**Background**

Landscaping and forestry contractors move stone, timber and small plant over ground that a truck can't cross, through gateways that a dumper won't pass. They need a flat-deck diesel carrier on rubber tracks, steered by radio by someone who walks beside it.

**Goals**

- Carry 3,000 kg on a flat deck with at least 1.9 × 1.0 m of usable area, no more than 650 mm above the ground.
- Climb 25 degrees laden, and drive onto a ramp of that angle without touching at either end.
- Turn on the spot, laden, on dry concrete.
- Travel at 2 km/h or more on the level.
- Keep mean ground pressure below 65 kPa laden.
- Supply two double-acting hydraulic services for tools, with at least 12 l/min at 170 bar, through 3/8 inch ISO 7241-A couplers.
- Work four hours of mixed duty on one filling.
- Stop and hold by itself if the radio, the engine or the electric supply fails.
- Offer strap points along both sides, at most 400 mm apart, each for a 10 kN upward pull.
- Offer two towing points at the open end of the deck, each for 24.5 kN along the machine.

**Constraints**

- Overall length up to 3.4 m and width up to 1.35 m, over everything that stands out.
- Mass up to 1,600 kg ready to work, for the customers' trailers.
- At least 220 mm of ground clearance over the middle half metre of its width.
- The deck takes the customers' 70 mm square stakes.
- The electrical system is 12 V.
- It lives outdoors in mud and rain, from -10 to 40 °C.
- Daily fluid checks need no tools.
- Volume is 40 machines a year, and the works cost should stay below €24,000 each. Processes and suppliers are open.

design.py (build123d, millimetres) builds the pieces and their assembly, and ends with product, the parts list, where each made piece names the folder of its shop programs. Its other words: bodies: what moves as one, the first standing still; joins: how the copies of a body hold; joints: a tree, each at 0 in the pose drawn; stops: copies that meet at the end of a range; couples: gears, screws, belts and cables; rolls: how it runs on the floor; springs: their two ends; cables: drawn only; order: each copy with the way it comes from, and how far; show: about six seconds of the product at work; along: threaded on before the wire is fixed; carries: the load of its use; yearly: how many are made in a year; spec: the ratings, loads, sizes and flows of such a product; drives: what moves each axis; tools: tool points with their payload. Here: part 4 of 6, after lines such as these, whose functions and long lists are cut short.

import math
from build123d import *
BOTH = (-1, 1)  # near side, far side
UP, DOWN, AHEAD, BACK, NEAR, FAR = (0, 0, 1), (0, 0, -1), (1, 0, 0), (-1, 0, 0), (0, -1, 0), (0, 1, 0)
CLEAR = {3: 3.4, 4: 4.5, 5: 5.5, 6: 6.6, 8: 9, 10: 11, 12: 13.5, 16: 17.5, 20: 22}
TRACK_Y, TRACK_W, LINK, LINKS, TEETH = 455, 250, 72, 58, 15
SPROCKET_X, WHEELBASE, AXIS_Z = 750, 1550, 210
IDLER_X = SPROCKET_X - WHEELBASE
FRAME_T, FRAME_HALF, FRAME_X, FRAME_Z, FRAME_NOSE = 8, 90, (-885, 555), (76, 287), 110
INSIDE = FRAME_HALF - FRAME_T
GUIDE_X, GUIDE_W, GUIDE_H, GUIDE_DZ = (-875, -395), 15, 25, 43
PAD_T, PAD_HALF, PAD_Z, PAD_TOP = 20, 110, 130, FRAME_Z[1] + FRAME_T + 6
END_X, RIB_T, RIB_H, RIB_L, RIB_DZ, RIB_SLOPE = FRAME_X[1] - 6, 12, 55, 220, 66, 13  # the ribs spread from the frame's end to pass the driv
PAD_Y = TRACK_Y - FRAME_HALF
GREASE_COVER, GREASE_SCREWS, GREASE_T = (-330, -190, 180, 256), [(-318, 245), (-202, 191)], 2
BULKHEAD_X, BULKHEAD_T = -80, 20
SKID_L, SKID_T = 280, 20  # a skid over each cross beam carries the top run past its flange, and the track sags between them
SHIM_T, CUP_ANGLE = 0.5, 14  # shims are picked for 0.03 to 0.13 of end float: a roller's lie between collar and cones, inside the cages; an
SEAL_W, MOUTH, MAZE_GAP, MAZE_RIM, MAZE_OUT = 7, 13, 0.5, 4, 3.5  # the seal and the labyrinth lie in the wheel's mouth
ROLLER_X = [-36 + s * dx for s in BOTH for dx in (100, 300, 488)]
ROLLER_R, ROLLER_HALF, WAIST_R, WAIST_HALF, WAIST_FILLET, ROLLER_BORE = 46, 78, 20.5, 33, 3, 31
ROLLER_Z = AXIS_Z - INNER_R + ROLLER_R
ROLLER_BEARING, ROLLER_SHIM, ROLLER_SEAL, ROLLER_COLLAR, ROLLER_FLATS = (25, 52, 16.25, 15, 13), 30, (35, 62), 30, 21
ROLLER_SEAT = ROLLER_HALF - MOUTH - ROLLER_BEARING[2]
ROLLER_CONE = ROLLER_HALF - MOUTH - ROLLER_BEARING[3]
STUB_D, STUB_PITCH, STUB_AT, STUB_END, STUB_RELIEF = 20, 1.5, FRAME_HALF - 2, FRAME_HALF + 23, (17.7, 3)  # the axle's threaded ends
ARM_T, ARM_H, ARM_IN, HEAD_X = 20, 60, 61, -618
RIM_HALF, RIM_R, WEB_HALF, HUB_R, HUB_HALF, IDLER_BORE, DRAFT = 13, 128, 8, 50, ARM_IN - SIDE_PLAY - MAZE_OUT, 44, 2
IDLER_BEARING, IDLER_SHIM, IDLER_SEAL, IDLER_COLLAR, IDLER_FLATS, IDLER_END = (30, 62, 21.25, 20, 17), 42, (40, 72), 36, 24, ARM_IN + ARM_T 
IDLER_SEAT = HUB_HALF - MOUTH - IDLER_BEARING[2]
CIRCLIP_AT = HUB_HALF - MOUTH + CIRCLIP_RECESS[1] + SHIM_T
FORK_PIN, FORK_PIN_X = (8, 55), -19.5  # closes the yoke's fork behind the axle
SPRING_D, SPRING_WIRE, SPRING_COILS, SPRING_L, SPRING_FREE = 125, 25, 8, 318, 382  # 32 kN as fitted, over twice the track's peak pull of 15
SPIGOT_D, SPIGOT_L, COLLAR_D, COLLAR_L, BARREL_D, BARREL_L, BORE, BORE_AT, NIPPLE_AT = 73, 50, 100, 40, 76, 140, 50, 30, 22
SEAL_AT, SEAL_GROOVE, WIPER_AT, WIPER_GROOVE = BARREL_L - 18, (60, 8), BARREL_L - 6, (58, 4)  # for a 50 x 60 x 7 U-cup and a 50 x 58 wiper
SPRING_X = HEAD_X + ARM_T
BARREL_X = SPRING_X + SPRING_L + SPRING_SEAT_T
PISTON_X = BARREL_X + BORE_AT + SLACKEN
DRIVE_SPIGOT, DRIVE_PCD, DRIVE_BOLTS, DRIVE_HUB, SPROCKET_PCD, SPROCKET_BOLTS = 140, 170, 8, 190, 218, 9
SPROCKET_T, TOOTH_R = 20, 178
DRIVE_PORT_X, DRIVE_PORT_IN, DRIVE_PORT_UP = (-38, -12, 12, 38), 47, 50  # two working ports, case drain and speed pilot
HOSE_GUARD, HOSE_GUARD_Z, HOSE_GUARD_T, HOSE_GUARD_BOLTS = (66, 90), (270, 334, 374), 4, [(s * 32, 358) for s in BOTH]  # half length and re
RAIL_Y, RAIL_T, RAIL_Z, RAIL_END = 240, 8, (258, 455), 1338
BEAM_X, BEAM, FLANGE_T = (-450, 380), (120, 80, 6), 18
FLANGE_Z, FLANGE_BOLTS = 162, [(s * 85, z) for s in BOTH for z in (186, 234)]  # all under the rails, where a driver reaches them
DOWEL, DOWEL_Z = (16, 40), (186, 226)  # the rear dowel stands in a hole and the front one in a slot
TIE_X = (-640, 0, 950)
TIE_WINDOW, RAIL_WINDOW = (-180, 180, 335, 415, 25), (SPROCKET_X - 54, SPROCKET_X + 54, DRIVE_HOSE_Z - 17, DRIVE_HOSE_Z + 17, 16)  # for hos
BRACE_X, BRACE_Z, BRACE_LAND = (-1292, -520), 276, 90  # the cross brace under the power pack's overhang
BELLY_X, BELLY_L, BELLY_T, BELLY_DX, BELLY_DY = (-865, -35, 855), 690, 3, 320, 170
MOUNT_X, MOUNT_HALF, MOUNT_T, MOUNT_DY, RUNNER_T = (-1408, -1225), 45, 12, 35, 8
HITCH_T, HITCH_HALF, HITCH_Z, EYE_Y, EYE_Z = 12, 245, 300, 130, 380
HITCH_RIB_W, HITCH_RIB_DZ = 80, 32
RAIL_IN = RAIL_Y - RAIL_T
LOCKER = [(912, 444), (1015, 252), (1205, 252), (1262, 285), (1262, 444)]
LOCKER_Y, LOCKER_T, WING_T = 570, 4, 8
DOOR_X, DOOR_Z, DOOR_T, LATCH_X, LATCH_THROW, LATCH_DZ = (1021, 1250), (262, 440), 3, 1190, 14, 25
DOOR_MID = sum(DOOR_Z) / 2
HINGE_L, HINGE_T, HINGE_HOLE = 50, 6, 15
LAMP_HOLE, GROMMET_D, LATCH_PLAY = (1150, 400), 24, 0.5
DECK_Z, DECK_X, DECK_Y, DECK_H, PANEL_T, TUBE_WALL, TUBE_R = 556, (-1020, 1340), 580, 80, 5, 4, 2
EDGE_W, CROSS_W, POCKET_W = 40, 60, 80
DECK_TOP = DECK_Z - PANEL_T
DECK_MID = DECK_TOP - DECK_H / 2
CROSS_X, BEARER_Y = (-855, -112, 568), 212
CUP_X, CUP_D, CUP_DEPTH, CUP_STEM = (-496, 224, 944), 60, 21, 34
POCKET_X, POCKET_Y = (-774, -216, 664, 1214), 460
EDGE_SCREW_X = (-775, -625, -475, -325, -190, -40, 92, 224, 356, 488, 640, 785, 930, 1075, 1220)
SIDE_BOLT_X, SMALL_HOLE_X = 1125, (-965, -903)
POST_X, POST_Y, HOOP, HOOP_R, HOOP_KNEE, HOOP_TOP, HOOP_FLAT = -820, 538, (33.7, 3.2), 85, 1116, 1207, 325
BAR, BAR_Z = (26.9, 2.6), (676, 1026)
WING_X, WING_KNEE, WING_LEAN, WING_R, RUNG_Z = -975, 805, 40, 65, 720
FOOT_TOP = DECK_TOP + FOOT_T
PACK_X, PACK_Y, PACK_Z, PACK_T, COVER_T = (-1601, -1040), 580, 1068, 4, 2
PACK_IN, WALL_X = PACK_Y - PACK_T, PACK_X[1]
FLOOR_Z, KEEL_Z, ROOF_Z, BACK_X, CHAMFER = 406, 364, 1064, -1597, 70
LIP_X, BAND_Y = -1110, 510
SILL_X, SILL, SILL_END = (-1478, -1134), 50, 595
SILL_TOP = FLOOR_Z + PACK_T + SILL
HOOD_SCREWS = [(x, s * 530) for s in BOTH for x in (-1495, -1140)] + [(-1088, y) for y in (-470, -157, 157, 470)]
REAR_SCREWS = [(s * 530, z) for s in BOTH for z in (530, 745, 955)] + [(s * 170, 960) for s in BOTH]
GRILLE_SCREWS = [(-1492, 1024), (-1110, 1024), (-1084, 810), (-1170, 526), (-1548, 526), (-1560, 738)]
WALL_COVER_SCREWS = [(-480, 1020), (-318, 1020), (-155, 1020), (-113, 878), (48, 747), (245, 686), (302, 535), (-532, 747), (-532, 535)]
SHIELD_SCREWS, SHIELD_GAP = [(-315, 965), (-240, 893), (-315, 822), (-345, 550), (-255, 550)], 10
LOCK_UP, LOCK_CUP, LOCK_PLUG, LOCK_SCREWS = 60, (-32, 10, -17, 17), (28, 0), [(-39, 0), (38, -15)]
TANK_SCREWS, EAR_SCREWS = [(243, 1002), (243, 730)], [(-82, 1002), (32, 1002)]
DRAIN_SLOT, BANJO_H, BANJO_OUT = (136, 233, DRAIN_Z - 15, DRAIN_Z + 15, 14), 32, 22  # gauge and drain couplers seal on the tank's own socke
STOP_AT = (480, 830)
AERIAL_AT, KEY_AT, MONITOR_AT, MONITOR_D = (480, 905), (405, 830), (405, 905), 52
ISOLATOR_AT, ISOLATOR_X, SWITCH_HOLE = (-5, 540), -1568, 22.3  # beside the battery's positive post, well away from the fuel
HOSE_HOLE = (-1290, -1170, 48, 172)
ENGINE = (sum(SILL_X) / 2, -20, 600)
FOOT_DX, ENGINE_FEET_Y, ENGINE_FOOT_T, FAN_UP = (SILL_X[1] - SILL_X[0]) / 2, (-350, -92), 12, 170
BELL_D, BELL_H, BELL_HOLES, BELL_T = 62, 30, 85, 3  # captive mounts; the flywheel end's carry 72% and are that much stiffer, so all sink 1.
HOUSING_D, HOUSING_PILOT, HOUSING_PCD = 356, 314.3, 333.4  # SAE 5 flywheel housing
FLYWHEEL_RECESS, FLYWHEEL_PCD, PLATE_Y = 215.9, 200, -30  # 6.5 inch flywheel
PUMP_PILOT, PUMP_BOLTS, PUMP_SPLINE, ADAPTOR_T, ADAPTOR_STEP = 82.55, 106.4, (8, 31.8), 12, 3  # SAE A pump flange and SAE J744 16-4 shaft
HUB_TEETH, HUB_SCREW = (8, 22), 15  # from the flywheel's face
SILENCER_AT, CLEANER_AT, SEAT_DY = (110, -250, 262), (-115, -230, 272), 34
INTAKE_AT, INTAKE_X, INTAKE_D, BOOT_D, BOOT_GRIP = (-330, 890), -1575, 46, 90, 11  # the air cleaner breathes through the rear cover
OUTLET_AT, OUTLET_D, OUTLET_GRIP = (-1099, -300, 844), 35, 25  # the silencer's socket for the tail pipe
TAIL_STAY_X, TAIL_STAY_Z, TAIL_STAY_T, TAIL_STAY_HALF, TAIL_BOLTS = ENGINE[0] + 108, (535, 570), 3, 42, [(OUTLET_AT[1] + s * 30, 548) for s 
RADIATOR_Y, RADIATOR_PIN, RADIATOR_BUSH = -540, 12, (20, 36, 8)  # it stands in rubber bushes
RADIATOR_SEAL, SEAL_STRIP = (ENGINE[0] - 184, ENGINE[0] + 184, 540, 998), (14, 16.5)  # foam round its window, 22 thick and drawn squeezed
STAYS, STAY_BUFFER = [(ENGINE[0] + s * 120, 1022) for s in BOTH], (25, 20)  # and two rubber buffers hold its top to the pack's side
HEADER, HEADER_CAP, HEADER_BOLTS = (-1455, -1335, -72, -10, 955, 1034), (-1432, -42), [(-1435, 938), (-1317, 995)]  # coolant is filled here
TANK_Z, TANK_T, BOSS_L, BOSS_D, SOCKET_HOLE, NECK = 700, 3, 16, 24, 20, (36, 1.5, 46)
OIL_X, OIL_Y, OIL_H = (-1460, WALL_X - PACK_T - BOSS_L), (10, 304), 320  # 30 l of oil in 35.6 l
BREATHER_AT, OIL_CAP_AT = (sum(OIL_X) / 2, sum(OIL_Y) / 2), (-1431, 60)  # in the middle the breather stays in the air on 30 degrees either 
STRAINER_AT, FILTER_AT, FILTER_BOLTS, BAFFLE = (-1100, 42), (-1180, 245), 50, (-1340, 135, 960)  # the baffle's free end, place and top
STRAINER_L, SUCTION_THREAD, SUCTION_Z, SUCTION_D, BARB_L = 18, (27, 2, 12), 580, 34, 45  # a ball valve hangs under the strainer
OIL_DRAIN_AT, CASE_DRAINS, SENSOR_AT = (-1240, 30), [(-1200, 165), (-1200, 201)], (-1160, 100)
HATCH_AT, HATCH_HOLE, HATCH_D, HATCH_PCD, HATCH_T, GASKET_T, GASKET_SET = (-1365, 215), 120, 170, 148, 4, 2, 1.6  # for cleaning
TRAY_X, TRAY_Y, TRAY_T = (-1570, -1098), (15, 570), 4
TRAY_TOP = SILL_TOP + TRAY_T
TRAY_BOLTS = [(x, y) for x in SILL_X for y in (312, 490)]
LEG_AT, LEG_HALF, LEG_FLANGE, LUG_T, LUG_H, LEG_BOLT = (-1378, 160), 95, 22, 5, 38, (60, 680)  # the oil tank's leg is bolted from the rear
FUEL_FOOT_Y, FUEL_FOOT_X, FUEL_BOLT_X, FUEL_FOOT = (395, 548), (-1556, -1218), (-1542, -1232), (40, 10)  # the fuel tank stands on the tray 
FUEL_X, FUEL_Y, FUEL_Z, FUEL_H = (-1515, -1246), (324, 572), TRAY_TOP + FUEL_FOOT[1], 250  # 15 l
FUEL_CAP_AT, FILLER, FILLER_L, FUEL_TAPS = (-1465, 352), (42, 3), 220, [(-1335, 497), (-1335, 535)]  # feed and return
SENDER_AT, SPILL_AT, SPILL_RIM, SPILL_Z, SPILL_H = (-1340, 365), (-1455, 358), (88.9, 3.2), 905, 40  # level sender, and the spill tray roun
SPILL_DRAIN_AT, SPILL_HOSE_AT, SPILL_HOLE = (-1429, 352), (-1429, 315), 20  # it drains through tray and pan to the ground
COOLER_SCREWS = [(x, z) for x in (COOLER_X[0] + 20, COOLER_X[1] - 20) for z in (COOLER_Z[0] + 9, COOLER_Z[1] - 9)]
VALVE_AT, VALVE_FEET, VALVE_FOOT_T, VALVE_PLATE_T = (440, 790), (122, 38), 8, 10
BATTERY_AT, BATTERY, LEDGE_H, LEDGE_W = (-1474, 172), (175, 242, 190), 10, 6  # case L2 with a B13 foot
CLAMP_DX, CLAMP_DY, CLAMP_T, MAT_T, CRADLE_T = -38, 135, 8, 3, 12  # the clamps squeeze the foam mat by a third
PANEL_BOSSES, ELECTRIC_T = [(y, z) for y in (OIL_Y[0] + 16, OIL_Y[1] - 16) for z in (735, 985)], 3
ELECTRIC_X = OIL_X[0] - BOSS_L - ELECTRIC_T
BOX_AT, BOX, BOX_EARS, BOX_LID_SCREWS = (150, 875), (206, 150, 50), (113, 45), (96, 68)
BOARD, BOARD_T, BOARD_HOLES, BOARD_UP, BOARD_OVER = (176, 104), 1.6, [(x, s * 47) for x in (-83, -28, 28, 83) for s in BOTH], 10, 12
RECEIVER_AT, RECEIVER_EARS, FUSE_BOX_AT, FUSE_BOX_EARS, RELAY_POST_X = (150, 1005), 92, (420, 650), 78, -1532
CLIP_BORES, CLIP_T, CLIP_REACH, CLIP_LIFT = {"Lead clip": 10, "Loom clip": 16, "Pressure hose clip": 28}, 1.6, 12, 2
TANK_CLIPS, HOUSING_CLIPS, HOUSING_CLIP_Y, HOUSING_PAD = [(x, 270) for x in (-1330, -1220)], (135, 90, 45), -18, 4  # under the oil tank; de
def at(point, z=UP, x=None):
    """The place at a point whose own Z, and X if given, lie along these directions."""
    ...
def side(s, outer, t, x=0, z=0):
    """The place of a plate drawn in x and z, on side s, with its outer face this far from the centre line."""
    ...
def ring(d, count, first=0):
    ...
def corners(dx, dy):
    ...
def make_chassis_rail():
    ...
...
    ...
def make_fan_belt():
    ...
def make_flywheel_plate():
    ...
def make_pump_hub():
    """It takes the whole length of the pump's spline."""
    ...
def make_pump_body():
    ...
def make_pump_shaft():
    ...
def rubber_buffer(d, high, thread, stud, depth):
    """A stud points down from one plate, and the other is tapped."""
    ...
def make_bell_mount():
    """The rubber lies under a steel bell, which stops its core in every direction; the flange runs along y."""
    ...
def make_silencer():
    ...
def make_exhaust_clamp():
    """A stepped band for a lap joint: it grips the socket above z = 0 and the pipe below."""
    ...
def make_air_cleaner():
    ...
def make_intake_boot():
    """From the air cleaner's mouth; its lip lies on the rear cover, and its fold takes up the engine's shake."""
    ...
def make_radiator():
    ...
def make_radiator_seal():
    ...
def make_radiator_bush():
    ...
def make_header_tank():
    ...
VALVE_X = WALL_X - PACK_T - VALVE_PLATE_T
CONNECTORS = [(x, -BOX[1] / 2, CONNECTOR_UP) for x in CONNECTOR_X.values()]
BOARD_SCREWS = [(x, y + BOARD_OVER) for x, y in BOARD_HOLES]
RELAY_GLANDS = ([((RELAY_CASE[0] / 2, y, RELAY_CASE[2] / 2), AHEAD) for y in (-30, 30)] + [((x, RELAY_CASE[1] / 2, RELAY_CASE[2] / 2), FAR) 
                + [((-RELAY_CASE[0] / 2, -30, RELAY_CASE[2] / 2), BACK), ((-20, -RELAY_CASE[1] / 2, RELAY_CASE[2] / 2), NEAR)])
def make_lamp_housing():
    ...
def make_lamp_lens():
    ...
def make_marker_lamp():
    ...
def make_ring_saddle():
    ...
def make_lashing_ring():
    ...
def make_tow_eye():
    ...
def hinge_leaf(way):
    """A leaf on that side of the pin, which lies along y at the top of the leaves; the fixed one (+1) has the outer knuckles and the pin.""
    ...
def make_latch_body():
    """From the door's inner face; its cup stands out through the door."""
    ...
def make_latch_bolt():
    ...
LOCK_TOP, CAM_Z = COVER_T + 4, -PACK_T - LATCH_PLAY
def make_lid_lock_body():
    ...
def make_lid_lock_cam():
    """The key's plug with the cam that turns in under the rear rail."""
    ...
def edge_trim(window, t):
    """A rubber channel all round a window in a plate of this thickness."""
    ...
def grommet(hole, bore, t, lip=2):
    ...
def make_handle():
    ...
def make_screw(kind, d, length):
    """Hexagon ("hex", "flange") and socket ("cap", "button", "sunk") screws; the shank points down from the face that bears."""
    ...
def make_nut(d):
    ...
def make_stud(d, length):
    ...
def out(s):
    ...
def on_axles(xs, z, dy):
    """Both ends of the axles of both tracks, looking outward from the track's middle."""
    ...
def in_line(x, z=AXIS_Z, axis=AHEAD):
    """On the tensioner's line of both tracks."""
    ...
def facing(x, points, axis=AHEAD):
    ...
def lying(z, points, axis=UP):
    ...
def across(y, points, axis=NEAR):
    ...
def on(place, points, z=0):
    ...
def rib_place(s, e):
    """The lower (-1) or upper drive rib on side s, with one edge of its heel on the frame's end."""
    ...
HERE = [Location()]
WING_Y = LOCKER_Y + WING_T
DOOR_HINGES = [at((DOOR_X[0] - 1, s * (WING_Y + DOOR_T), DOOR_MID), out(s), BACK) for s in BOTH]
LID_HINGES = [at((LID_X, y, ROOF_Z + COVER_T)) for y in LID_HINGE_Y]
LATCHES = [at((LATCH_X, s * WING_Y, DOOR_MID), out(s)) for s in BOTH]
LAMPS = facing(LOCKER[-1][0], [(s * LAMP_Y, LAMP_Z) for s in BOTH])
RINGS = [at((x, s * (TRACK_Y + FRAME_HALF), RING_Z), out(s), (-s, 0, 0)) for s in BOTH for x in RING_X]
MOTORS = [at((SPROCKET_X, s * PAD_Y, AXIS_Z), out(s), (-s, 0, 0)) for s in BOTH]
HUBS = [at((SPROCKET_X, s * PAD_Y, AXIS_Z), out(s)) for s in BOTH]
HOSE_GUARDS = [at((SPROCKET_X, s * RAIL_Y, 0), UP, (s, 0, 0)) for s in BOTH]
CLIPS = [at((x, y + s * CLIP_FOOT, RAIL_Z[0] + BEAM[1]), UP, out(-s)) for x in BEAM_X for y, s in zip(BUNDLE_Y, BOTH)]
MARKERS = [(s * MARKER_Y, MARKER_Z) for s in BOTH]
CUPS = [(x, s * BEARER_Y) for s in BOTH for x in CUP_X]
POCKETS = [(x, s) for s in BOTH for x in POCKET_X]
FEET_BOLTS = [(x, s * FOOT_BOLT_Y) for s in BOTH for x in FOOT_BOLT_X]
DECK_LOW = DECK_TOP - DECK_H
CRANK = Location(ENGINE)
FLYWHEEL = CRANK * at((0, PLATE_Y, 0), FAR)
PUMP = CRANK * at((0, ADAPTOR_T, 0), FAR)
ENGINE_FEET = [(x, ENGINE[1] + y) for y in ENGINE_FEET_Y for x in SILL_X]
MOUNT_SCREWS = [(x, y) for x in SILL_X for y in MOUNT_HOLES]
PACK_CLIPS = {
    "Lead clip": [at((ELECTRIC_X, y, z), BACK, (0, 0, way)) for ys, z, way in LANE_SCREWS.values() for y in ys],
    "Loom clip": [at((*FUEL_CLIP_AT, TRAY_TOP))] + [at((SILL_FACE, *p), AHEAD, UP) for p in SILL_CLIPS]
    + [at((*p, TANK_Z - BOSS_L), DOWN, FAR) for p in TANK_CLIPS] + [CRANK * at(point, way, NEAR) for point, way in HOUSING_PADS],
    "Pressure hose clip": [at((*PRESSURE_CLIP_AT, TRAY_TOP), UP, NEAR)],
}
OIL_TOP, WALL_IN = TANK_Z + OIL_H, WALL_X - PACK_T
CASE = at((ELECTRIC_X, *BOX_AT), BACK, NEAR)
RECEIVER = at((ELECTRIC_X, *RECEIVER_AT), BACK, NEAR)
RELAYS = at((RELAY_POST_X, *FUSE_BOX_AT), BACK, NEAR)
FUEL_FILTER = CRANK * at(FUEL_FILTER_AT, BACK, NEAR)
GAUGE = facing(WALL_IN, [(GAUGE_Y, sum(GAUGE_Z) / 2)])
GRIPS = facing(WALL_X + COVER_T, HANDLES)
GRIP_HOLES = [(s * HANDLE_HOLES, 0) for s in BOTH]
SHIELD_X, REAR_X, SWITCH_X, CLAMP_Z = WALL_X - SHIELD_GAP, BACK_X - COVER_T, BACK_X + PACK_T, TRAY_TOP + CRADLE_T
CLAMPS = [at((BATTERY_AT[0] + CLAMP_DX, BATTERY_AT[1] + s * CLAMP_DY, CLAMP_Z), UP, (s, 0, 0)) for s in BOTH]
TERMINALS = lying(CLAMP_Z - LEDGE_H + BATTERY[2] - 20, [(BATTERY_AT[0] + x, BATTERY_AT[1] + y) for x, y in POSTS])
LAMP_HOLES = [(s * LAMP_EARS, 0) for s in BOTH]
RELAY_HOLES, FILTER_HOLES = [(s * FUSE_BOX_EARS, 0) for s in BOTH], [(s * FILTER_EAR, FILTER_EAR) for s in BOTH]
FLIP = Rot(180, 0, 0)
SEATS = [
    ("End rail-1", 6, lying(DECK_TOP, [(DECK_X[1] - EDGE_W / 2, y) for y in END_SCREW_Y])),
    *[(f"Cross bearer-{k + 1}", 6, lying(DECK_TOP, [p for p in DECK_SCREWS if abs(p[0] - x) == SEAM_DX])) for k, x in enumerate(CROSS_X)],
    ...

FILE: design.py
for k, (s, named) in enumerate(zip(BOTH, (str.capitalize, "Far {}".format))):
    SEATS += [
        (named("side rail-1"), 6, lying(DECK_TOP, [(x, s * EDGE_Y) for x in EDGE_SCREW_X])),
        *[(f"{bay} bearer-{k + 1}", 6, lying(DECK_TOP, [(x, s * BEARER_Y) for x in row])) for bay, row in zip(("Rear", "Middle", "Front"), BEARER_SCREW_X)],
        (named("locker tub-1"), 6, on(LAMPS[k], LAMP_HOLES)),
        (f"Hose guard-{k + 1}", 8, [at((SPROCKET_X + x, s * RAIL_Y, z), out(-s)) for x, z in HOSE_GUARD_BOLTS]),
        (named("pack side-1"), 8, [at((x, s * PACK_Y, z), out(s)) for x, z in GRILLE_SCREWS]),
        (named("pack band-1"), 8, lying(ROOF_Z, [p for p in HOOD_SCREWS if s * p[1] > BAND_Y]) + facing(BACK_X, [p for p in REAR_SCREWS if s * p[0] > BAND_Y], BACK)),
        (("Rear sill-1", "Pack sill-1")[k], 8, lying(SILL_TOP, [p for p in TRAY_BOLTS + MOUNT_SCREWS if p[0] == SILL_X[k]])),
    ]


def seated(d):
    return [place for _, thread, places in SEATS if thread == d for place in places]


AT = {
    # Chassis
    "Chassis rail": [side(s, RAIL_Y, RAIL_T) for s in BOTH],
    "Rail cap": [at((0, s * BEARER_Y, RAIL_Z[1])) for s in BOTH],
    "Chassis tie": [at((x, 0, 0), AHEAD) for x in TIE_X],
    "Chassis brace": [Pos(sum(BRACE_X) / 2, 0, BRACE_Z)],
    "Mount tie": [at((BRACE_X[0] - RAIL_T, 0, 0), AHEAD)],
    "Cross beam": [at((x, 0, RAIL_Z[0] + BEAM[1] / 2), UP, FAR) for x in BEAM_X],
    "Beam flange": [side(s, PAD_Y - PAD_T, FLANGE_T, x) for s in BOTH for x in BEAM_X],
    "Pack mount": [at((x, s * (RAIL_Y - RAIL_T / 2), z - MOUNT_T)) for s in BOTH for x, z in zip(MOUNT_X, (FLOOR_Z, KEEL_Z))],
    "Belly strap": [at((x + e * BELLY_DX, 0, RAIL_Z[0] + BELLY_T)) for x in BELLY_X for e in BOTH],
    "Belly cover": [at((x, 0, RAIL_Z[0])) for x in BELLY_X],
    "Belly screw": lying(RAIL_Z[0], [(x + a, b) for x in BELLY_X for a, b in corners(BELLY_DX, BELLY_DY)], DOWN),
    "Hitch plate": [at((RAIL_END, 0, 0), AHEAD)],
    "Hitch rib": [Pos(RAIL_END, 0, EYE_Z + s * HITCH_RIB_DZ - RAIL_T / 2) for s in BOTH],
    "Tie edge trim": [at((x, 0, 0), AHEAD) for x in TIE_X],
    "Rail edge trim": [side(s, RAIL_Y, RAIL_T) for s in BOTH],
    "Rail grommet": [side(s, RAIL_Y, RAIL_T, *LAMP_HOLE) for s in BOTH],
    "Hose guard": HOSE_GUARDS,
    "Hose guard bolt": [at((SPROCKET_X + x, s * RAIL_IN, z), out(-s)) for s in BOTH for x, z in HOSE_GUARD_BOLTS],
    "Hose clip": CLIPS,
    "Clip screw": [p * Pos(0, 0, 2) for p in CLIPS],
    "Tow eye": [at((RAIL_END + HITCH_T, s * EYE_Y, EYE_Z), AHEAD, UP) for s in BOTH],
    "Tow eye nut": facing(RAIL_END, [(s * EYE_Y, EYE_Z) for s in BOTH], BACK),
    # Lockers and lamps
    "Locker tub": [Pos(0, -(RAIL_Y + LOCKER_Y) / 2, 0)],
    "Far locker tub": [Pos(0, (RAIL_Y + LOCKER_Y) / 2, 0)],
    "Locker top": [Pos(0, s * (RAIL_Y + LOCKER_Y) / 2, LOCKER[0][1]) for s in BOTH],
    "Wing plate": [side(s, WING_Y, WING_T) for s in BOTH],
    "Locker door": [side(s, WING_Y + DOOR_T, DOOR_T) for s in BOTH],
    "Hinge shim": [side(s, WING_Y + DOOR_T, DOOR_T, DOOR_X[0] - 1, DOOR_MID) for s in BOTH],
    "Hinge fixed leaf": DOOR_HINGES + LID_HINGES,
    "Hinge moving leaf": DOOR_HINGES + LID_HINGES,
    "Hinge screw": [p for h in DOOR_HINGES + LID_HINGES for p in on(h, corners(HINGE_HOLE, HINGE_HOLE), HINGE_T)],
    "Hinge nut": [p * FLIP for h in LID_HINGES for p in on(h, corners(HINGE_HOLE, HINGE_HOLE), -COVER_T)]
    + [p * FLIP for h in DOOR_HINGES for p in on(h, corners(HINGE_HOLE, HINGE_HOLE)[:2], -DOOR_T)],
    "Latch body": LATCHES,
    "Latch bolt": LATCHES,
    "Latch screw": [p * FLIP for latch in LATCHES for p in on(latch, [(0, e * LATCH_DZ) for e in BOTH], -3)],
    "Lamp housing": LAMPS,
    "Lamp lens": LAMPS,
    "Lamp screw": [p for lamp in LAMPS for p in on(lamp, LAMP_HOLES, 4)],
    "Marker lamp": facing(LOCKER[-1][0], MARKERS),
    "Marker nut": facing(LOCKER[-1][0] - LOCKER_T, MARKERS, BACK),
    # Track frames
    "Outer plate": [side(s, TRACK_Y + FRAME_HALF, FRAME_T) for s in BOTH],
    "Inner plate": [side(s, TRACK_Y - INSIDE, FRAME_T) for s in BOTH],
    "Frame top": [at((0, s * TRACK_Y, FRAME_Z[1])) for s in BOTH],
    "Frame end": [at((END_X - PAD_T, s * TRACK_Y, 0), AHEAD) for s in BOTH],
    "Drive rib": [rib_place(s, e) for s in BOTH for e in BOTH],
    "Bulkhead": [at((BULKHEAD_X, s * TRACK_Y, 0), AHEAD) for s in BOTH],
    "Guide rail": [Pos(0, s * (TRACK_Y + a), AXIS_Z + b) for s in BOTH for a, b in corners(INSIDE - GUIDE_W / 2, GUIDE_DZ)],
    "Track skid": [side(s, TRACK_Y + SKID_T / 2, SKID_T, x, FRAME_Z[1] + FRAME_T) for s in BOTH for x in BEAM_X],
    "Frame pad": [side(s, PAD_Y, PAD_T, BEAM_X[0]) for s in BOTH],
    "Drive plate": [side(s, PAD_Y, PAD_T, SPROCKET_X, AXIS_Z) for s in BOTH],
    "Frame bolt": [at((x + dx, s * (PAD_Y - PAD_T - FLANGE_T), z), out(-s)) for s in BOTH for x in BEAM_X for dx, z in FLANGE_BOLTS],
    "Frame dowel": [at((x, s * PAD_Y, z), out(-s)) for s in BOTH for x, z in zip(BEAM_X, DOWEL_Z)],
    "Ring saddle": RINGS,
    "Lashing ring": RINGS,
    "Grease cover": [side(s, TRACK_Y + FRAME_HALF + GREASE_T, GREASE_T) for s in BOTH],
    "Grease cover screw": [at((x, s * (TRACK_Y + FRAME_HALF + GREASE_T), z), out(s)) for s in BOTH for x, z in GREASE_SCREWS],
    # Rollers
    "Roller": [at((x, s * TRACK_Y, ROLLER_Z), FAR) for s in BOTH for x in ROLLER_X],
    "Roller axle": [at((x, s * TRACK_Y, ROLLER_Z), FAR) for s in BOTH for x in ROLLER_X],
    "Roller bearing inner ring": on_axles(ROLLER_X, ROLLER_Z, ROLLER_SEAT),
    "Roller bearing outer ring": on_axles(ROLLER_X, ROLLER_Z, ROLLER_SEAT),
    "Roller shim": on_axles(ROLLER_X, ROLLER_Z, ROLLER_CONE - SHIM_T),
    "Roller spacer": on_axles(ROLLER_X, ROLLER_Z, ROLLER_SEAT + ROLLER_BEARING[2]),
    "Roller seal": on_axles(ROLLER_X, ROLLER_Z, ROLLER_HALF - MOUTH + 1),
    "Roller nut": on_axles(ROLLER_X, ROLLER_Z, FRAME_HALF),
    # Idlers and tensioners
    "Idler": [at((IDLER_X, s * TRACK_Y, AXIS_Z), FAR) for s in BOTH],
    "Idler axle": [at((IDLER_X, s * TRACK_Y, AXIS_Z), FAR, UP) for s in BOTH],
    "Idler bearing inner ring": on_axles([IDLER_X], AXIS_Z, IDLER_SEAT),
    "Idler bearing outer ring": on_axles([IDLER_X], AXIS_Z, IDLER_SEAT),
    "Idler shim": on_axles([IDLER_X], AXIS_Z, CIRCLIP_AT - SHIM_T),
    "Idler circlip": on_axles([IDLER_X], AXIS_Z, CIRCLIP_AT),
    "Idler spacer": on_axles([IDLER_X], AXIS_Z, IDLER_SEAT + IDLER_BEARING[2]),
    "Idler seal": on_axles([IDLER_X], AXIS_Z, HUB_HALF - MOUTH + 1),
    "Yoke arm": on_axles([IDLER_X], AXIS_Z, ARM_IN),
    "Fork pin": lying(AXIS_Z - FORK_PIN[1] / 2, [(IDLER_X + FORK_PIN_X, s * TRACK_Y + e * (ARM_IN + ARM_T / 2)) for s in BOTH for e in BOTH]),
    "Yoke head": in_line(HEAD_X),
    "Stop sleeve": in_line(SPRING_X),
    "Recoil spring": in_line(SPRING_X),
    "Spring seat": in_line(SPRING_X + SPRING_L),
    "Tie bolt": in_line(HEAD_X, axis=BACK),
    "Adjuster barrel": in_line(BARREL_X),
    "Adjuster piston": in_line(PISTON_X),
    "Rod seal": in_line(BARREL_X + SEAL_AT + SEAL_GROOVE[1], axis=BACK),
    "Rod wiper": in_line(BARREL_X + WIPER_AT),
    "Grease valve": [at((BARREL_X + NIPPLE_AT, s * (TRACK_Y + NIPPLE_FLAT), AXIS_Z), out(s)) for s in BOTH],
    "Piston bolt": in_line(BULKHEAD_X + BULKHEAD_T),
    # Drives and tracks
    "Drive motor": MOTORS,
    "Drive hub": HUBS,
    "Drive screw": [p * FLIP for m in MOTORS for p in on(m, ring(DRIVE_PCD, DRIVE_BOLTS, 22.5), -PAD_T)],
    "Hose elbow": [at((SPROCKET_X + x, s * (PAD_Y - DRIVE_PORT_IN), AXIS_Z + DRIVE_PORT_UP), UP, out(-s)) for s in BOTH for x in DRIVE_PORT_X],
    "Sprocket": [h * Pos(0, 0, HUB_FLANGE) for h in HUBS],
    "Sprocket screw": [p for h in HUBS for p in on(h, ring(SPROCKET_PCD, SPROCKET_BOLTS), HUB_FLANGE + SPROCKET_T)],
    "Track belt": [Pos(SPROCKET_X - WHEELBASE / 2, s * TRACK_Y, AXIS_Z) for s in BOTH],
    # Deck
    "Side rail": [Pos(0, -EDGE_Y, DECK_MID)],
    "Far side rail": [Pos(0, EDGE_Y, DECK_MID)],
    "End rail": [at((DECK_X[1] - EDGE_W / 2, 0, DECK_MID), UP, FAR)],
    "Cross bearer": [at((x, 0, DECK_MID), UP, FAR) for x in CROSS_X],
    "Rear bearer": [Pos(0, s * BEARER_Y, DECK_MID) for s in BOTH],
    "Middle bearer": [Pos(0, s * BEARER_Y, DECK_MID) for s in BOTH],
    "Front bearer": [Pos(0, s * BEARER_Y, DECK_MID) for s in BOTH],
    "Stake pocket": [at((x, s * POCKET_Y, DECK_LOW), AHEAD, UP) for x, s in POCKETS],
    "Pocket spacer": [at((x, s * (POCKET_Y + POCKET_W / 2 + DECK_Y - EDGE_W) / 2, DECK_LOW + 6), AHEAD, UP) for x, s in POCKETS],
    "Corner socket": [at((DECK_X[1] - POCKET_W / 2, s * (DECK_Y - POCKET_W / 2), DECK_LOW), AHEAD, UP) for s in BOTH],
    "Pocket floor": lying(DECK_LOW, [(x, s * POCKET_Y) for x, s in POCKETS] + [(DECK_X[1] - POCKET_W / 2, s * (DECK_Y - POCKET_W / 2)) for s in BOTH]),
    "Deck cup": lying(DECK_Z - CUP_H, CUPS),
    "Deck bolt": lying(DECK_Z - CUP_DEPTH, CUPS),
    "Rear panel": [Pos(0, 0, DECK_TOP)],
    "Middle panel": [Pos(0, 0, DECK_TOP)],
    "Front panel": [Pos(0, 0, DECK_TOP)],
    "Deck screw": lying(DECK_Z, DECK_SCREWS),
    "Side sleeve": [at((SIDE_BOLT_X, s * (DECK_Y - TUBE_WALL), DECK_MID), out(-s)) for s in BOTH],
    "Guard sleeve": lying(DECK_TOP - TUBE_WALL, FEET_BOLTS, DOWN),
    "Side bolt": [at((SIDE_BOLT_X, s * DECK_Y, DECK_MID), out(s)) for s in BOTH],
    "Side nut": [at((SIDE_BOLT_X, s * (DECK_Y - EDGE_W), DECK_MID), out(-s)) for s in BOTH],
    # Guard
    "Guard hoop": [at((POST_X, 0, 0), UP, FAR)],
    "Guard rail": [at((POST_X, -POST_Y, z), UP, FAR) for z in BAR_Z],
    "Guard wing": [Pos(POST_X, s * POST_Y, 0) for s in BOTH],
    "Guard rung": [Pos(WING_X, s * POST_Y, RUNG_Z) for s in BOTH],
    "Guard foot": [at((0, 0, FOOT_TOP), DOWN), Pos(0, 0, DECK_TOP)],
    "Guard bolt": lying(FOOT_TOP, FEET_BOLTS),
    "Guard nut": lying(DECK_LOW, FEET_BOLTS, DOWN),
    # Power pack shell
    "Pack side": [side(-1, PACK_Y, PACK_T)],
    "Far pack side": [side(1, PACK_Y, PACK_T)],
    "Pack pan": HERE,
    "Pack wall": HERE,
    "Pack band": [Pos(0, -(PACK_IN + BAND_Y) / 2, 0)],
    "Far pack band": [Pos(0, (PACK_IN + BAND_Y) / 2, 0)],
    "Rear rail": HERE,
    "Switch plate": [at((SWITCH_X, 0, 0), AHEAD)],
    "Pan edge trim": [Pos(0, 0, KEEL_Z)],
    "Rear sill": [at((SILL_X[0], 0, SILL_TOP - SILL / 2), UP, FAR)],
    "Pack sill": [at((SILL_X[1], 0, SILL_TOP - SILL / 2), UP, FAR)],
    "Pack foot": [at((x, s * (RAIL_Y - RAIL_T / 2), z + PACK_T)) for s in BOTH for x, z in zip(MOUNT_X, (FLOOR_Z, KEEL_Z))],
    "Pack runner": [side(s, RAIL_Y, RUNNER_T) for s in BOTH],
    "Pack bolt": [at((x, y, z - MOUNT_T), DOWN) for x, y, z in MOUNT_BOLTS],
    "Side grille": [side(s, PACK_Y + COVER_T, COVER_T) for s in BOTH],
    "Grille screw": [at((x, s * (PACK_Y + COVER_T), z), out(s)) for s in BOTH for x, z in GRILLE_SCREWS],
    "Wall cover": [at((WALL_X, 0, 0), AHEAD)],
    "Wall cover screw": facing(WALL_X + COVER_T, WALL_COVER_SCREWS),
    "Heat shield": [at((SHIELD_X - COVER_T, 0, 0), AHEAD)],
    "Shield spacer": facing(SHIELD_X, SHIELD_SCREWS),
    "Shield screw": facing(WALL_X + COVER_T, SHIELD_SCREWS),
    "Shield nut": facing(SHIELD_X - COVER_T, SHIELD_SCREWS, BACK),
    "Handle": GRIPS,
    "Handle screw": [p for g in GRIPS for p in on(g, GRIP_HOLES, 8)],
    "Handle nut": [p * FLIP for g in GRIPS for p in on(g, GRIP_HOLES, -COVER_T)],
    "Rear cover": [at((REAR_X, 0, 0), AHEAD)],
    "Rear cover screw": facing(REAR_X, REAR_SCREWS, BACK),
    "Hood": HERE,
    "Service lid": HERE,
    "Lid lock body": [LOCK],
    "Lid lock cam": [LOCK],
    "Lock screw": on(LOCK, LOCK_SCREWS, LOCK_TOP),
    "Lock nut": [p * FLIP for p in on(LOCK, LOCK_SCREWS)],
    "Hood screw": lying(ROOF_Z + COVER_T, HOOD_SCREWS),
    "Wall screw": facing(WALL_X, WALL_SCREWS),
    # Engine and pump
    "Engine block": [CRANK],
    "Crankshaft": [CRANK],
    "Engine fan": [CRANK * at((0, -415, FAN_UP), NEAR)],
    "Fan belt": [CRANK * Pos(0, BELT_Y, 0)],
    "Engine mount": lying(SILL_TOP, ENGINE_FEET[:2]),
    "Stiff engine mount": lying(SILL_TOP, ENGINE_FEET[2:]),
    "Mount bolt": lying(SILL_TOP + BELL_T, MOUNT_SCREWS),
    "Engine bolt": lying(SILL_TOP + BELL_H + ENGINE_FOOT_T, ENGINE_FEET),
    "Flywheel plate": [FLYWHEEL],
    "Flywheel bolt": on(FLYWHEEL, ring(FLYWHEEL_PCD, 6), 4),
    "Pump hub": [FLYWHEEL],
    "Hub set screw": [FLYWHEEL * at((19.9, 0, HUB_SCREW), AHEAD)],
    "Pump adaptor": [at(ENGINE, NEAR)],
    "Adaptor bolt": on(PUMP, ring(HOUSING_PCD, 8, 22.5)),
    "Pump body": [PUMP],
    "Pump shaft": [PUMP],
    "Pump bolt": on(PUMP, [(e * PUMP_BOLTS / 2, 0) for e in BOTH], 12),
    "Silencer": [CRANK * Pos(SILENCER_AT)],
    "Air cleaner": [CRANK * Pos(CLEANER_AT)],
    "Intake boot": facing(INTAKE_X, [INTAKE_AT], BACK),
    "Tail pipe": [Pos(0, OUTLET_AT[1], 0)],
    "Tail pipe stay": [Pos(0, OUTLET_AT[1], 0)],
    "Stay bolt": facing(TAIL_STAY_X + TAIL_STAY_T, TAIL_BOLTS),
    "Exhaust clamp": [Pos(OUTLET_AT)],
    "Manifold bolt": [CRANK * Pos(x, y, z + 6) for x, y, z in MANIFOLD_HOLES],
    "Radiator": [Pos(ENGINE[0], RADIATOR_Y, SILL_TOP)],
    "Radiator seal": [side(-1, PACK_IN, SEAL_STRIP[1])],
    "Radiator bush": lying(SILL_TOP, [(x, RADIATOR_Y) for x in SILL_X]),
    "Radiator buffer": across(STAY_BUFFER[1] - PACK_IN, STAYS),
    "Buffer screw": across(-PACK_Y, STAYS),
    "Header tank": HERE,
    "Header bolt": across(HEADER[3], HEADER_BOLTS),
    # Tanks and hydraulics
    "Equipment tray": [Pos(0, 0, SILL_TOP)],
    "Tray bolt": lying(TRAY_TOP, TRAY_BOLTS),
    "Tank leg": lying(TRAY_TOP, [LEG_AT]),
    "Tank lug": [at((LEG_AT[0] - LUG_T, 0, 0), AHEAD)],
    "Leg bolt": facing(LEG_AT[0] - LUG_T, LEG_BOLTS, BACK),
    "Oil tank shell": HERE,
    "Oil tank side": [at((0, y, 0), NEAR) for y in (OIL_Y[0] + TANK_T, OIL_Y[1])],
    "Oil tank top": [Pos(0, 0, OIL_TOP - TANK_T)],
    "Tank baffle": [at((0, BAFFLE[1], 0), NEAR)],
    "Tank ear": [at((OIL_X[1], 0, 0), AHEAD)],
    "Hatch gasket": lying(OIL_TOP, [HATCH_AT]),
    "Tank hatch": lying(OIL_TOP + GASKET_SET, [HATCH_AT]),
    "Hatch screw": lying(OIL_TOP + GASKET_SET + HATCH_T, HATCH_SCREWS),
    "Fuel tank shell": HERE,
    "Fuel tap side": [at((0, FUEL_Y[0] + TANK_T, 0), NEAR)],
    "Fuel tank side": [at((0, FUEL_Y[1], 0), NEAR)],
    "Fuel tank top": HERE,
    "Fuel tank foot": [Pos(0, y, TRAY_TOP) for y in FUEL_FOOT_Y],
    "Fuel tank bolt": lying(FUEL_Z, FUEL_BOLTS),
    "Filler pipe": lying(FUEL_TOP, [FUEL_CAP_AT]),
    "Spill tray": [Pos(0, 0, SPILL_Z)],
    "Spill rim": lying(SPILL_Z + TANK_T, [SPILL_AT]),
    "Spill grommet": [Pos(*SPILL_HOSE_AT, z) for z in (SILL_TOP, FLOOR_Z)],
    "Fuel sender": lying(FUEL_TOP + BOSS_L, [SENDER_AT]),
    "Tank boss": facing(OIL_X[1], TANK_SCREWS) + facing(OIL_X[0], PANEL_BOSSES, BACK) + lying(TANK_Z, TANK_CLIPS, DOWN) + across(OIL_Y[0], HEADER_BOLTS),
    "Tank socket": facing(OIL_X[1], GAUGE_AND_DRAINS) + lying(TANK_Z, FLOOR_SOCKETS, DOWN) + across(FUEL_Y[0], FUEL_TAPS) + lying(KEEL_Z + PACK_T, [OIL_DRAIN_AT])
    + lying(SPILL_Z, [SPILL_DRAIN_AT], DOWN),

    "Tank neck": lying(TANK_Z, [STRAINER_AT], DOWN) + lying(OIL_TOP, [BREATHER_AT, OIL_CAP_AT]) + lying(FUEL_TOP + FILLER_L, [FUEL_CAP_AT]) + lying(FUEL_TOP, [SENDER_AT]),
    "Suction strainer": lying(TANK_Z - BOSS_L, [STRAINER_AT], DOWN),
    "Suction valve": lying(TANK_Z - BOSS_L - STRAINER_L, [STRAINER_AT], DOWN),
    "Oil breather": lying(OIL_TOP + BOSS_L, [BREATHER_AT]),
    "Oil filler cap": lying(OIL_TOP + BOSS_L, [OIL_CAP_AT]),
    "Fuel cap": lying(FUEL_TOP + FILLER_L + BOSS_L, [FUEL_CAP_AT]),
    "Fuel tap": across(FUEL_Y[0] - BOSS_L, FUEL_TAPS),
    "Hose nipple": lying(TANK_Z - BOSS_L, FLOOR_SOCKETS[:3], DOWN) + lying(KEEL_Z + PACK_T + BOSS_L, [OIL_DRAIN_AT]) + lying(SPILL_Z - BOSS_L, [SPILL_DRAIN_AT], DOWN),
    "Oil temperature sensor": lying(TANK_Z - BOSS_L, [SENSOR_AT], DOWN),
    "Oil drain plug": lying(KEEL_Z + PACK_T - TANK_T, [OIL_DRAIN_AT], DOWN),
    "Return filter": lying(OIL_TOP, [FILTER_AT]),
    "Filter screw": lying(OIL_TOP + 8, FILTER_SCREWS),
    "Fuel filter": [FUEL_FILTER],
    "Fuel filter screw": on(FUEL_FILTER, FILTER_HOLES, 6),
    "Sight gauge": GAUGE,
    "Gauge glass": GAUGE,
    "Gauge bolt": facing(WALL_IN + 12, GAUGE_AND_DRAINS[:2]),
    "Drain coupler": facing(WALL_IN, GAUGE_AND_DRAINS[2:]),
    "Drain cap": facing(WALL_IN, GAUGE_AND_DRAINS[2:]),
    "Banjo bolt": facing(WALL_IN + BANJO_H, GAUGE_AND_DRAINS[2:]),
    "Quick coupler": facing(WALL_X, COUPLERS),
    "Coupler sleeve": facing(WALL_X, COUPLERS),
    "Coupler nut": facing(WALL_IN, COUPLERS, BACK),
    "Valve plate": [at((VALVE_X, 0, 0), AHEAD)],
    "Valve bank": [Pos(VALVE_X, *VALVE_AT)],
    "Valve bolt": facing(VALVE_X - VALVE_FOOT_T, VALVE_BOLTS, BACK),
    "Oil cooler": HERE,
    "Cooler screw": across(PACK_Y, COOLER_SCREWS, FAR),
    # Electrics
    "Battery frame": lying(TRAY_TOP, [BATTERY_AT]),
    "Battery mat": lying(TRAY_TOP, [BATTERY_AT]),
    "Battery": lying(CLAMP_Z - LEDGE_H, [BATTERY_AT]),
    "Battery clamp": CLAMPS,
    "Battery bolt": [p * Pos(0, 0, CLAMP_T) for p in CLAMPS],
    "Battery terminal": TERMINALS[1:],
    "Battery fuse": TERMINALS[:1],
    "Electrics plate": [at((ELECTRIC_X, 0, 0), AHEAD)],
    "Electrics bolt": facing(ELECTRIC_X, PANEL_BOSSES, BACK),
    "Controller box": [CASE],
    "Controller board": [CASE * Pos(0, BOARD_OVER, BOARD_UP)],
    "Board screw": on(CASE, BOARD_SCREWS, BOARD_UP + BOARD_T),
    "Controller lid": [CASE * Pos(0, 0, BOX[2])],
    "Controller lid screw": on(CASE, corners(*BOX_LID_SCREWS), BOX[2] + 4),
    "Panel connector": [CASE * at(p, NEAR) for p in CONNECTORS],
    "Harness plug": [CASE * at(p, NEAR) for p in CONNECTORS],
    "Cable gland": [RELAYS * at(*entry) for entry in RELAY_GLANDS],
    "Radio receiver": [RECEIVER],
    "Relay box": [RELAYS],
    "Relay post": [at((RELAY_POST_X, 0, 0), AHEAD)],
    "Horn": [Pos(WALL_IN, 0, 0)],
    "Case screw": facing(ELECTRIC_X - 4, BOX_SCREWS + RECEIVER_SCREWS, BACK) + on(RELAYS, RELAY_HOLES, 4),
    "Radio aerial": facing(SWITCH_X, [AERIAL_AT], BACK),
    "Aerial nut": facing(SWITCH_X + PACK_T, [AERIAL_AT]),
    "Emergency stop button": facing(SWITCH_X, [STOP_AT], BACK),
    "Emergency stop contacts": facing(SWITCH_X + PACK_T, [STOP_AT]),
    "Key switch": facing(SWITCH_X, [KEY_AT], BACK),
    "Key switch nut": facing(SWITCH_X + PACK_T, [KEY_AT]),
    "Engine monitor": facing(SWITCH_X, [MONITOR_AT], BACK),
    "Monitor nut": facing(SWITCH_X + PACK_T, [MONITOR_AT]),
    "Isolator post": [at((ISOLATOR_X, 0, 0), AHEAD)],
    "Isolator knob": facing(ISOLATOR_X, [ISOLATOR_AT], BACK),
    "Isolator contacts": facing(ISOLATOR_X + TRAY_T, [ISOLATOR_AT]),
    **PACK_CLIPS,
    "Loom screw": [p * Pos(0, 0, CLIP_T) for places in PACK_CLIPS.values() for p in places],
    # Threads in sheet and tube
    "Rivet nut M6": seated(6),
    "Rivet nut M8": seated(8),
    "Sealed rivet nut": lying(OIL_TOP, FILTER_SCREWS + HATCH_SCREWS),
}

# Screws: kind, thread, length; those without a serrated head or nut go in with thread lock
SCREWS = {
    "Frame bolt": ("flange", 16, 35), "Deck bolt": ("flange", 16, 80),
    "Tie bolt": ("hex", 20, 340), "Side bolt": ("flange", 20, 65), "Piston bolt": ("flange", 12, 35), "Guard bolt": ("flange", 12, 110),
    "Pack bolt": ("flange", 12, 30), "Gauge bolt": ("hex", 12, 30), "Banjo bolt": ("hex", 12, 45), "Drive screw": ("cap", 12, 35), "Sprocket screw": ("cap", 12, 35),
    "Engine bolt": ("flange", 10, 20), "Adaptor bolt": ("flange", 10, 30), "Pump bolt": ("cap", 10, 25), "Flywheel bolt": ("cap", 8, 16), "Hose guard bolt": ("flange", 8, 25),
    "Fuel tank bolt": ("flange", 8, 25), "Cooler screw": ("sunk", 6, 16), "Buffer screw": ("sunk", 6, 10),
    **dict.fromkeys(["Manifold bolt", "Battery bolt", "Valve bolt", "Electrics bolt", "Header bolt", "Stay bolt"], ("flange", 8, 16)), **dict.fromkeys(["Tray bolt", "Leg bolt", "Mount bolt"], ("flange", 8, 20)),
    **dict.fromkeys(["Belly screw", "Wall screw", "Loom screw"], ("button", 8, 16)), **dict.fromkeys(["Grille screw", "Wall cover screw", "Rear cover screw", "Hood screw"], ("button", 8, 20)),
    **dict.fromkeys(["Lamp screw", "Fuel filter screw", "Hatch screw", "Case screw", "Shield screw", "Handle screw"], ("button", 6, 20)),
    "Filter screw": ("button", 6, 25), "Grease cover screw": ("button", 6, 12), "Clip screw": ("button", 6, 12), "Deck screw": ("sunk", 6, 20), "Hinge screw": ("sunk", 5, 16), "Lock screw": ("sunk", 5, 12),
    "Latch screw": ("cap", 3, 6), "Controller lid screw": ("cap", 4, 12), "Board screw": ("cap", 3, 8),
}
NUTS = {"Tow eye nut": 20, "Side nut": 20, "Guard nut": 12, "Aerial nut": 12, "Marker nut": 12, "Shield nut": 6, "Handle nut": 6, "Hinge nut": 5, "Lock nut": 5}


def copies(name, piece=None):
    piece = piece or (make_nut(NUTS[name]) if name in NUTS else make_screw(*SCREWS[name]))
    return [place * piece for place in AT[name]]


if __name__ == "__main__":
    assembly = Compound(children=[
        *copies("Chassis rail", make_chassis_rail()),  # Chassis rail
        *copies("Rail cap", make_rail_cap()),  # Rail cap
        *copies("Chassis tie", make_chassis_tie()),  # Chassis tie
        *copies("Chassis brace", make_chassis_brace()),  # Chassis brace
        *copies("Mount tie", make_mount_tie()),  # Mount tie
        *copies("Cross beam", make_cross_beam()),  # Cross beam
        *copies("Beam flange", make_beam_flange()),  # Beam flange
        *copies("Pack mount", make_pack_mount()),  # Pack mount
        *copies("Belly strap", make_belly_strap()),  # Belly strap
        *copies("Belly cover", make_belly_cover()),  # Belly cover
        *copies("Belly screw"),  # Belly screw
        *copies("Hitch plate", make_hitch_plate()),  # Hitch plate
        *copies("Hitch rib", make_hitch_rib()),  # Hitch rib
        *copies("Tie edge trim", edge_trim(TIE_WINDOW, RAIL_T)),  # Tie edge trim
        *copies("Rail edge trim", edge_trim(RAIL_WINDOW, RAIL_T)),  # Rail edge trim
        *copies("Rail grommet", grommet(GROMMET_D, 8, RAIL_T)),  # Rail grommet
        *copies("Hose guard", make_hose_guard()),  # Hose guard
        *copies("Hose guard bolt"),  # Hose guard bolt
        *copies("Hose clip", make_hose_clip()),  # Hose clip
        *copies("Clip screw"),  # Clip screw
        *copies("Tow eye", make_tow_eye()),  # Tow eye
        *copies("Tow eye nut"),  # Tow eye nut
        *copies("Locker tub", make_locker_tub()),  # Locker tub
        *copies("Far locker tub", make_far_locker_tub()),  # Far locker tub
        *copies("Locker top", make_locker_top()),  # Locker top
        *copies("Wing plate", make_wing_plate()),  # Wing plate
        *copies("Locker door", make_locker_door()),  # Locker door
        *copies("Hinge shim", make_hinge_shim()),  # Hinge shim
        *copies("Hinge fixed leaf", hinge_leaf(1)),  # Hinge fixed leaf
        *copies("Hinge moving leaf", hinge_leaf(-1)),  # Hinge moving leaf
        *copies("Hinge screw"),  # Hinge screw
        *copies("Hinge nut"),  # Hinge nut
        *copies("Latch body", make_latch_body()),  # Latch body
        *copies("Latch bolt", make_latch_bolt()),  # Latch bolt
        *copies("Latch screw"),  # Latch screw
        *copies("Lamp housing", make_lamp_housing()),  # Lamp housing
        *copies("Lamp lens", make_lamp_lens()),  # Lamp lens
        *copies("Lamp screw"),  # Lamp screw
        *copies("Marker lamp", make_marker_lamp()),  # Marker lamp
        *copies("Marker nut"),  # Marker nut
        *copies("Outer plate", make_outer_plate()),  # Outer plate
        *copies("Inner plate", make_inner_plate()),  # Inner plate
        *copies("Frame top", make_frame_top()),  # Frame top
        *copies("Frame end", make_frame_end()),  # Frame end
        *copies("Drive rib", make_drive_rib()),  # Drive rib
        *copies("Bulkhead", make_bulkhead()),  # Bulkhead
        *copies("Guide rail", make_guide_rail()),  # Guide rail
        *copies("Track skid", make_track_skid()),  # Track skid
        *copies("Frame pad", make_frame_pad()),  # Frame pad
        *copies("Drive plate", make_drive_plate()),  # Drive plate
        *copies("Frame bolt"),  # Frame bolt
        *copies("Frame dowel", make_frame_dowel()),  # Frame dowel
        *copies("Ring saddle", make_ring_saddle()),  # Ring saddle
        *copies("Lashing ring", make_lashing_ring()),  # Lashing ring
        *copies("Grease cover", make_grease_cover()),  # Grease cover
        *copies("Grease cover screw"),  # Grease cover screw
        *copies("Roller", make_roller()),  # Roller
        *copies("Roller axle", make_roller_axle()),  # Roller axle
        *copies("Roller bearing inner ring", inner_ring(ROLLER_BEARING)),  # Roller bearing inner ring
        *copies("Roller bearing outer ring", outer_ring(ROLLER_BEARING)),  # Roller bearing outer ring
        *copies("Roller shim", race(ROLLER_BEARING[0], ROLLER_SHIM, SHIM_T)),  # Roller shim
        *copies("Roller spacer", make_roller_spacer()),  # Roller spacer
        *copies("Roller seal", shaft_seal(*ROLLER_SEAL)),  # Roller seal
        *copies("Roller nut", make_nut(STUB_D)),  # Roller nut
        *copies("Idler", make_idler()),  # Idler
        *copies("Idler axle", make_idler_axle()),  # Idler axle
        *copies("Idler bearing inner ring", inner_ring(IDLER_BEARING)),  # Idler bearing inner ring
        *copies("Idler bearing outer ring", outer_ring(IDLER_BEARING)),  # Idler bearing outer ring
        *copies("Idler shim", race(IDLER_BEARING[0], IDLER_SHIM, SHIM_T)),  # Idler shim
        *copies("Idler circlip", make_idler_circlip()),  # Idler circlip
        *copies("Idler spacer", make_idler_spacer()),  # Idler spacer
        *copies("Idler seal", shaft_seal(*IDLER_SEAL)),  # Idler seal
        *copies("Yoke arm", make_yoke_arm()),  # Yoke arm
        *copies("Fork pin", make_fork_pin()),  # Fork pin
        *copies("Yoke head", make_yoke_head()),  # Yoke head
        *copies("Stop sleeve", make_stop_sleeve()),  # Stop sleeve
        *copies("Recoil spring", make_recoil_spring()),  # Recoil spring
        *copies("Spring seat", make_spring_seat()),  # Spring seat
        *copies("Tie bolt"),  # Tie bolt
        *copies("Adjuster barrel", make_adjuster_barrel()),  # Adjuster barrel
        *copies("Adjuster piston", make_adjuster_piston()),  # Adjuster piston
        *copies("Rod seal", make_rod_seal()),  # Rod seal
        *copies("Rod wiper", make_rod_wiper()),  # Rod wiper
        *copies("Grease valve", make_grease_valve()),  # Grease valve
        *copies("Piston bolt"),  # Piston bolt
        *copies("Drive motor", make_drive_motor()),  # Drive motor
        *copies("Drive hub", make_drive_hub()),  # Drive hub
        *copies("Drive screw"),  # Drive screw
        *copies("Hose elbow", make_hose_elbow()),  # Hose elbow
        *copies("Sprocket", make_sprocket()),  # Sprocket
        *copies("Sprocket screw"),  # Sprocket screw
        *copies("Track belt", make_track_belt()),  # Track belt
        *copies("Side rail", make_side_rail()),  # Side rail
        *copies("Far side rail", make_far_side_rail()),  # Far side rail
        *copies("End rail", make_end_rail()),  # End rail
        *copies("Cross bearer", make_cross_bearer()),  # Cross bearer
        *copies("Rear bearer", make_rear_bearer()),  # Rear bearer
        *copies("Middle bearer", make_middle_bearer()),  # Middle bearer
        *copies("Front bearer", make_front_bearer()),  # Front bearer
        *copies("Stake pocket", make_stake_pocket()),  # Stake pocket
        *copies("Pocket spacer", make_pocket_spacer()),  # Pocket spacer
        *copies("Corner socket", make_corner_socket()),  # Corner socket
        *copies("Pocket floor", make_pocket_floor()),  # Pocket floor
        *copies("Deck cup", make_deck_cup()),  # Deck cup
        *copies("Deck bolt"),  # Deck bolt
        *copies("Rear panel", make_rear_panel()),  # Rear panel
        *copies("Middle panel", make_middle_panel()),  # Middle panel
        *copies("Front panel", make_front_panel()),  # Front panel
        *copies("Deck screw"),  # Deck screw
        *copies("Side sleeve", make_side_sleeve()),  # Side sleeve
        *copies("Guard sleeve", make_guard_sleeve()),  # Guard sleeve
        *copies("Side bolt"),  # Side bolt
        *copies("Side nut"),  # Side nut
        *copies("Guard hoop", make_guard_hoop()),  # Guard hoop
        *copies("Guard rail", make_guard_rail()),  # Guard rail
        *copies("Guard wing", make_guard_wing()),  # Guard wing
        *copies("Guard rung", make_guard_rung()),  # Guard rung
        *copies("Guard foot", make_guard_foot()),  # Guard foot
        *copies("Guard bolt"),  # Guard bolt
        *copies("Guard nut"),  # Guard nut
        *copies("Pack side", make_pack_side()),  # Pack side
        *copies("Far pack side", make_far_pack_side()),  # Far pack side
        *copies("Pack pan", make_pack_pan()),  # Pack pan
        *copies("Pack wall", make_pack_wall()),  # Pack wall
        *copies("Pack band", make_pack_band()),  # Pack band
        *copies("Far pack band", make_far_pack_band()),  # Far pack band
        *copies("Rear rail", make_rear_rail()),  # Rear rail
        *copies("Switch plate", make_switch_plate()),  # Switch plate
        *copies("Pan edge trim", edge_trim((*HOSE_HOLE, 20), PACK_T)),  # Pan edge trim
        *copies("Rear sill", make_rear_sill()),  # Rear sill
        *copies("Pack sill", make_pack_sill()),  # Pack sill
        *copies("Pack foot", make_pack_foot()),  # Pack foot
        *copies("Pack runner", make_pack_runner()),  # Pack runner
        *copies("Pack bolt"),  # Pack bolt
        *copies("Side grille", make_side_grille()),  # Side grille
        *copies("Grille screw"),  # Grille screw
        *copies("Wall cover", make_wall_cover()),  # Wall cover
        *copies("Wall cover screw"),  # Wall cover screw
        *copies("Heat shield", make_heat_shield()),  # Heat shield
        *copies("Shield spacer", race(CLEAR[6], 12, SHIELD_GAP)),  # Shield spacer
        *copies("Shield screw"),  # Shield screw
        *copies("Shield nut"),  # Shield nut
        *copies("Handle", make_handle()),  # Handle
        *copies("Handle screw"),  # Handle screw
        *copies("Handle nut"),  # Handle nut
        *copies("Rear cover", make_rear_cover()),  # Rear cover
        *copies("Rear cover screw"),  # Rear cover screw
        *copies("Hood", make_hood()),  # Hood
        *copies("Service lid", make_service_lid()),  # Service lid
        *copies("Lid lock body", make_lid_lock_body()),  # Lid lock body
        *copies("Lid lock cam", make_lid_lock_cam()),  # Lid lock cam
        *copies("Lock screw"),  # Lock screw
        *copies("Lock nut"),  # Lock nut
        *copies("Hood screw"),  # Hood screw
        *copies("Wall screw"),  # Wall screw
        *copies("Engine block", make_engine_block()),  # Engine block
        *copies("Crankshaft", make_crankshaft()),  # Crankshaft
        *copies("Engine fan", make_engine_fan()),  # Engine fan
        *copies("Fan belt", make_fan_belt()),  # Fan belt
        *copies("Engine mount", make_bell_mount()),  # Engine mount
        *copies("Stiff engine mount", make_bell_mount()),  # Stiff engine mount
        *copies("Mount bolt"),  # Mount bolt
        *copies("Engine bolt"),  # Engine bolt
        *copies("Flywheel plate", make_flywheel_plate()),  # Flywheel plate
        *copies("Flywheel bolt"),  # Flywheel bolt
        *copies("Pump hub", make_pump_hub()),  # Pump hub
        *copies("Hub set screw", make_stud(8, 12)),  # Hub set screw
        *copies("Pump adaptor", make_pump_adaptor()),  # Pump adaptor
        *copies("Adaptor bolt"),  # Adaptor bolt
        *copies("Pump body", make_pump_body()),  # Pump body
        *copies("Pump shaft", make_pump_shaft()),  # Pump shaft
        *copies("Pump bolt"),  # Pump bolt
        *copies("Silencer", make_silencer()),  # Silencer
        *copies("Air cleaner", make_air_cleaner()),  # Air cleaner
        *copies("Intake boot", make_intake_boot()),  # Intake boot
        *copies("Tail pipe", make_tail_pipe()),  # Tail pipe
        *copies("Tail pipe stay", make_tail_pipe_stay()),  # Tail pipe stay
        *copies("Stay bolt"),  # Stay bolt
        *copies("Exhaust clamp", make_exhaust_clamp()),  # Exhaust clamp
        *copies("Manifold bolt"),  # Manifold bolt
        *copies("Radiator", make_radiator()),  # Radiator
        *copies("Radiator seal", make_radiator_seal()),  # Radiator seal
        *copies("Radiator bush", make_radiator_bush()),  # Radiator bush
        *copies("Radiator buffer", rubber_buffer(*STAY_BUFFER, 6, 18, 7)),  # Radiator buffer
        *copies("Buffer screw"),  # Buffer screw
        *copies("Header tank", make_header_tank()),  # Header tank
        *copies("Header bolt"),  # Header bolt
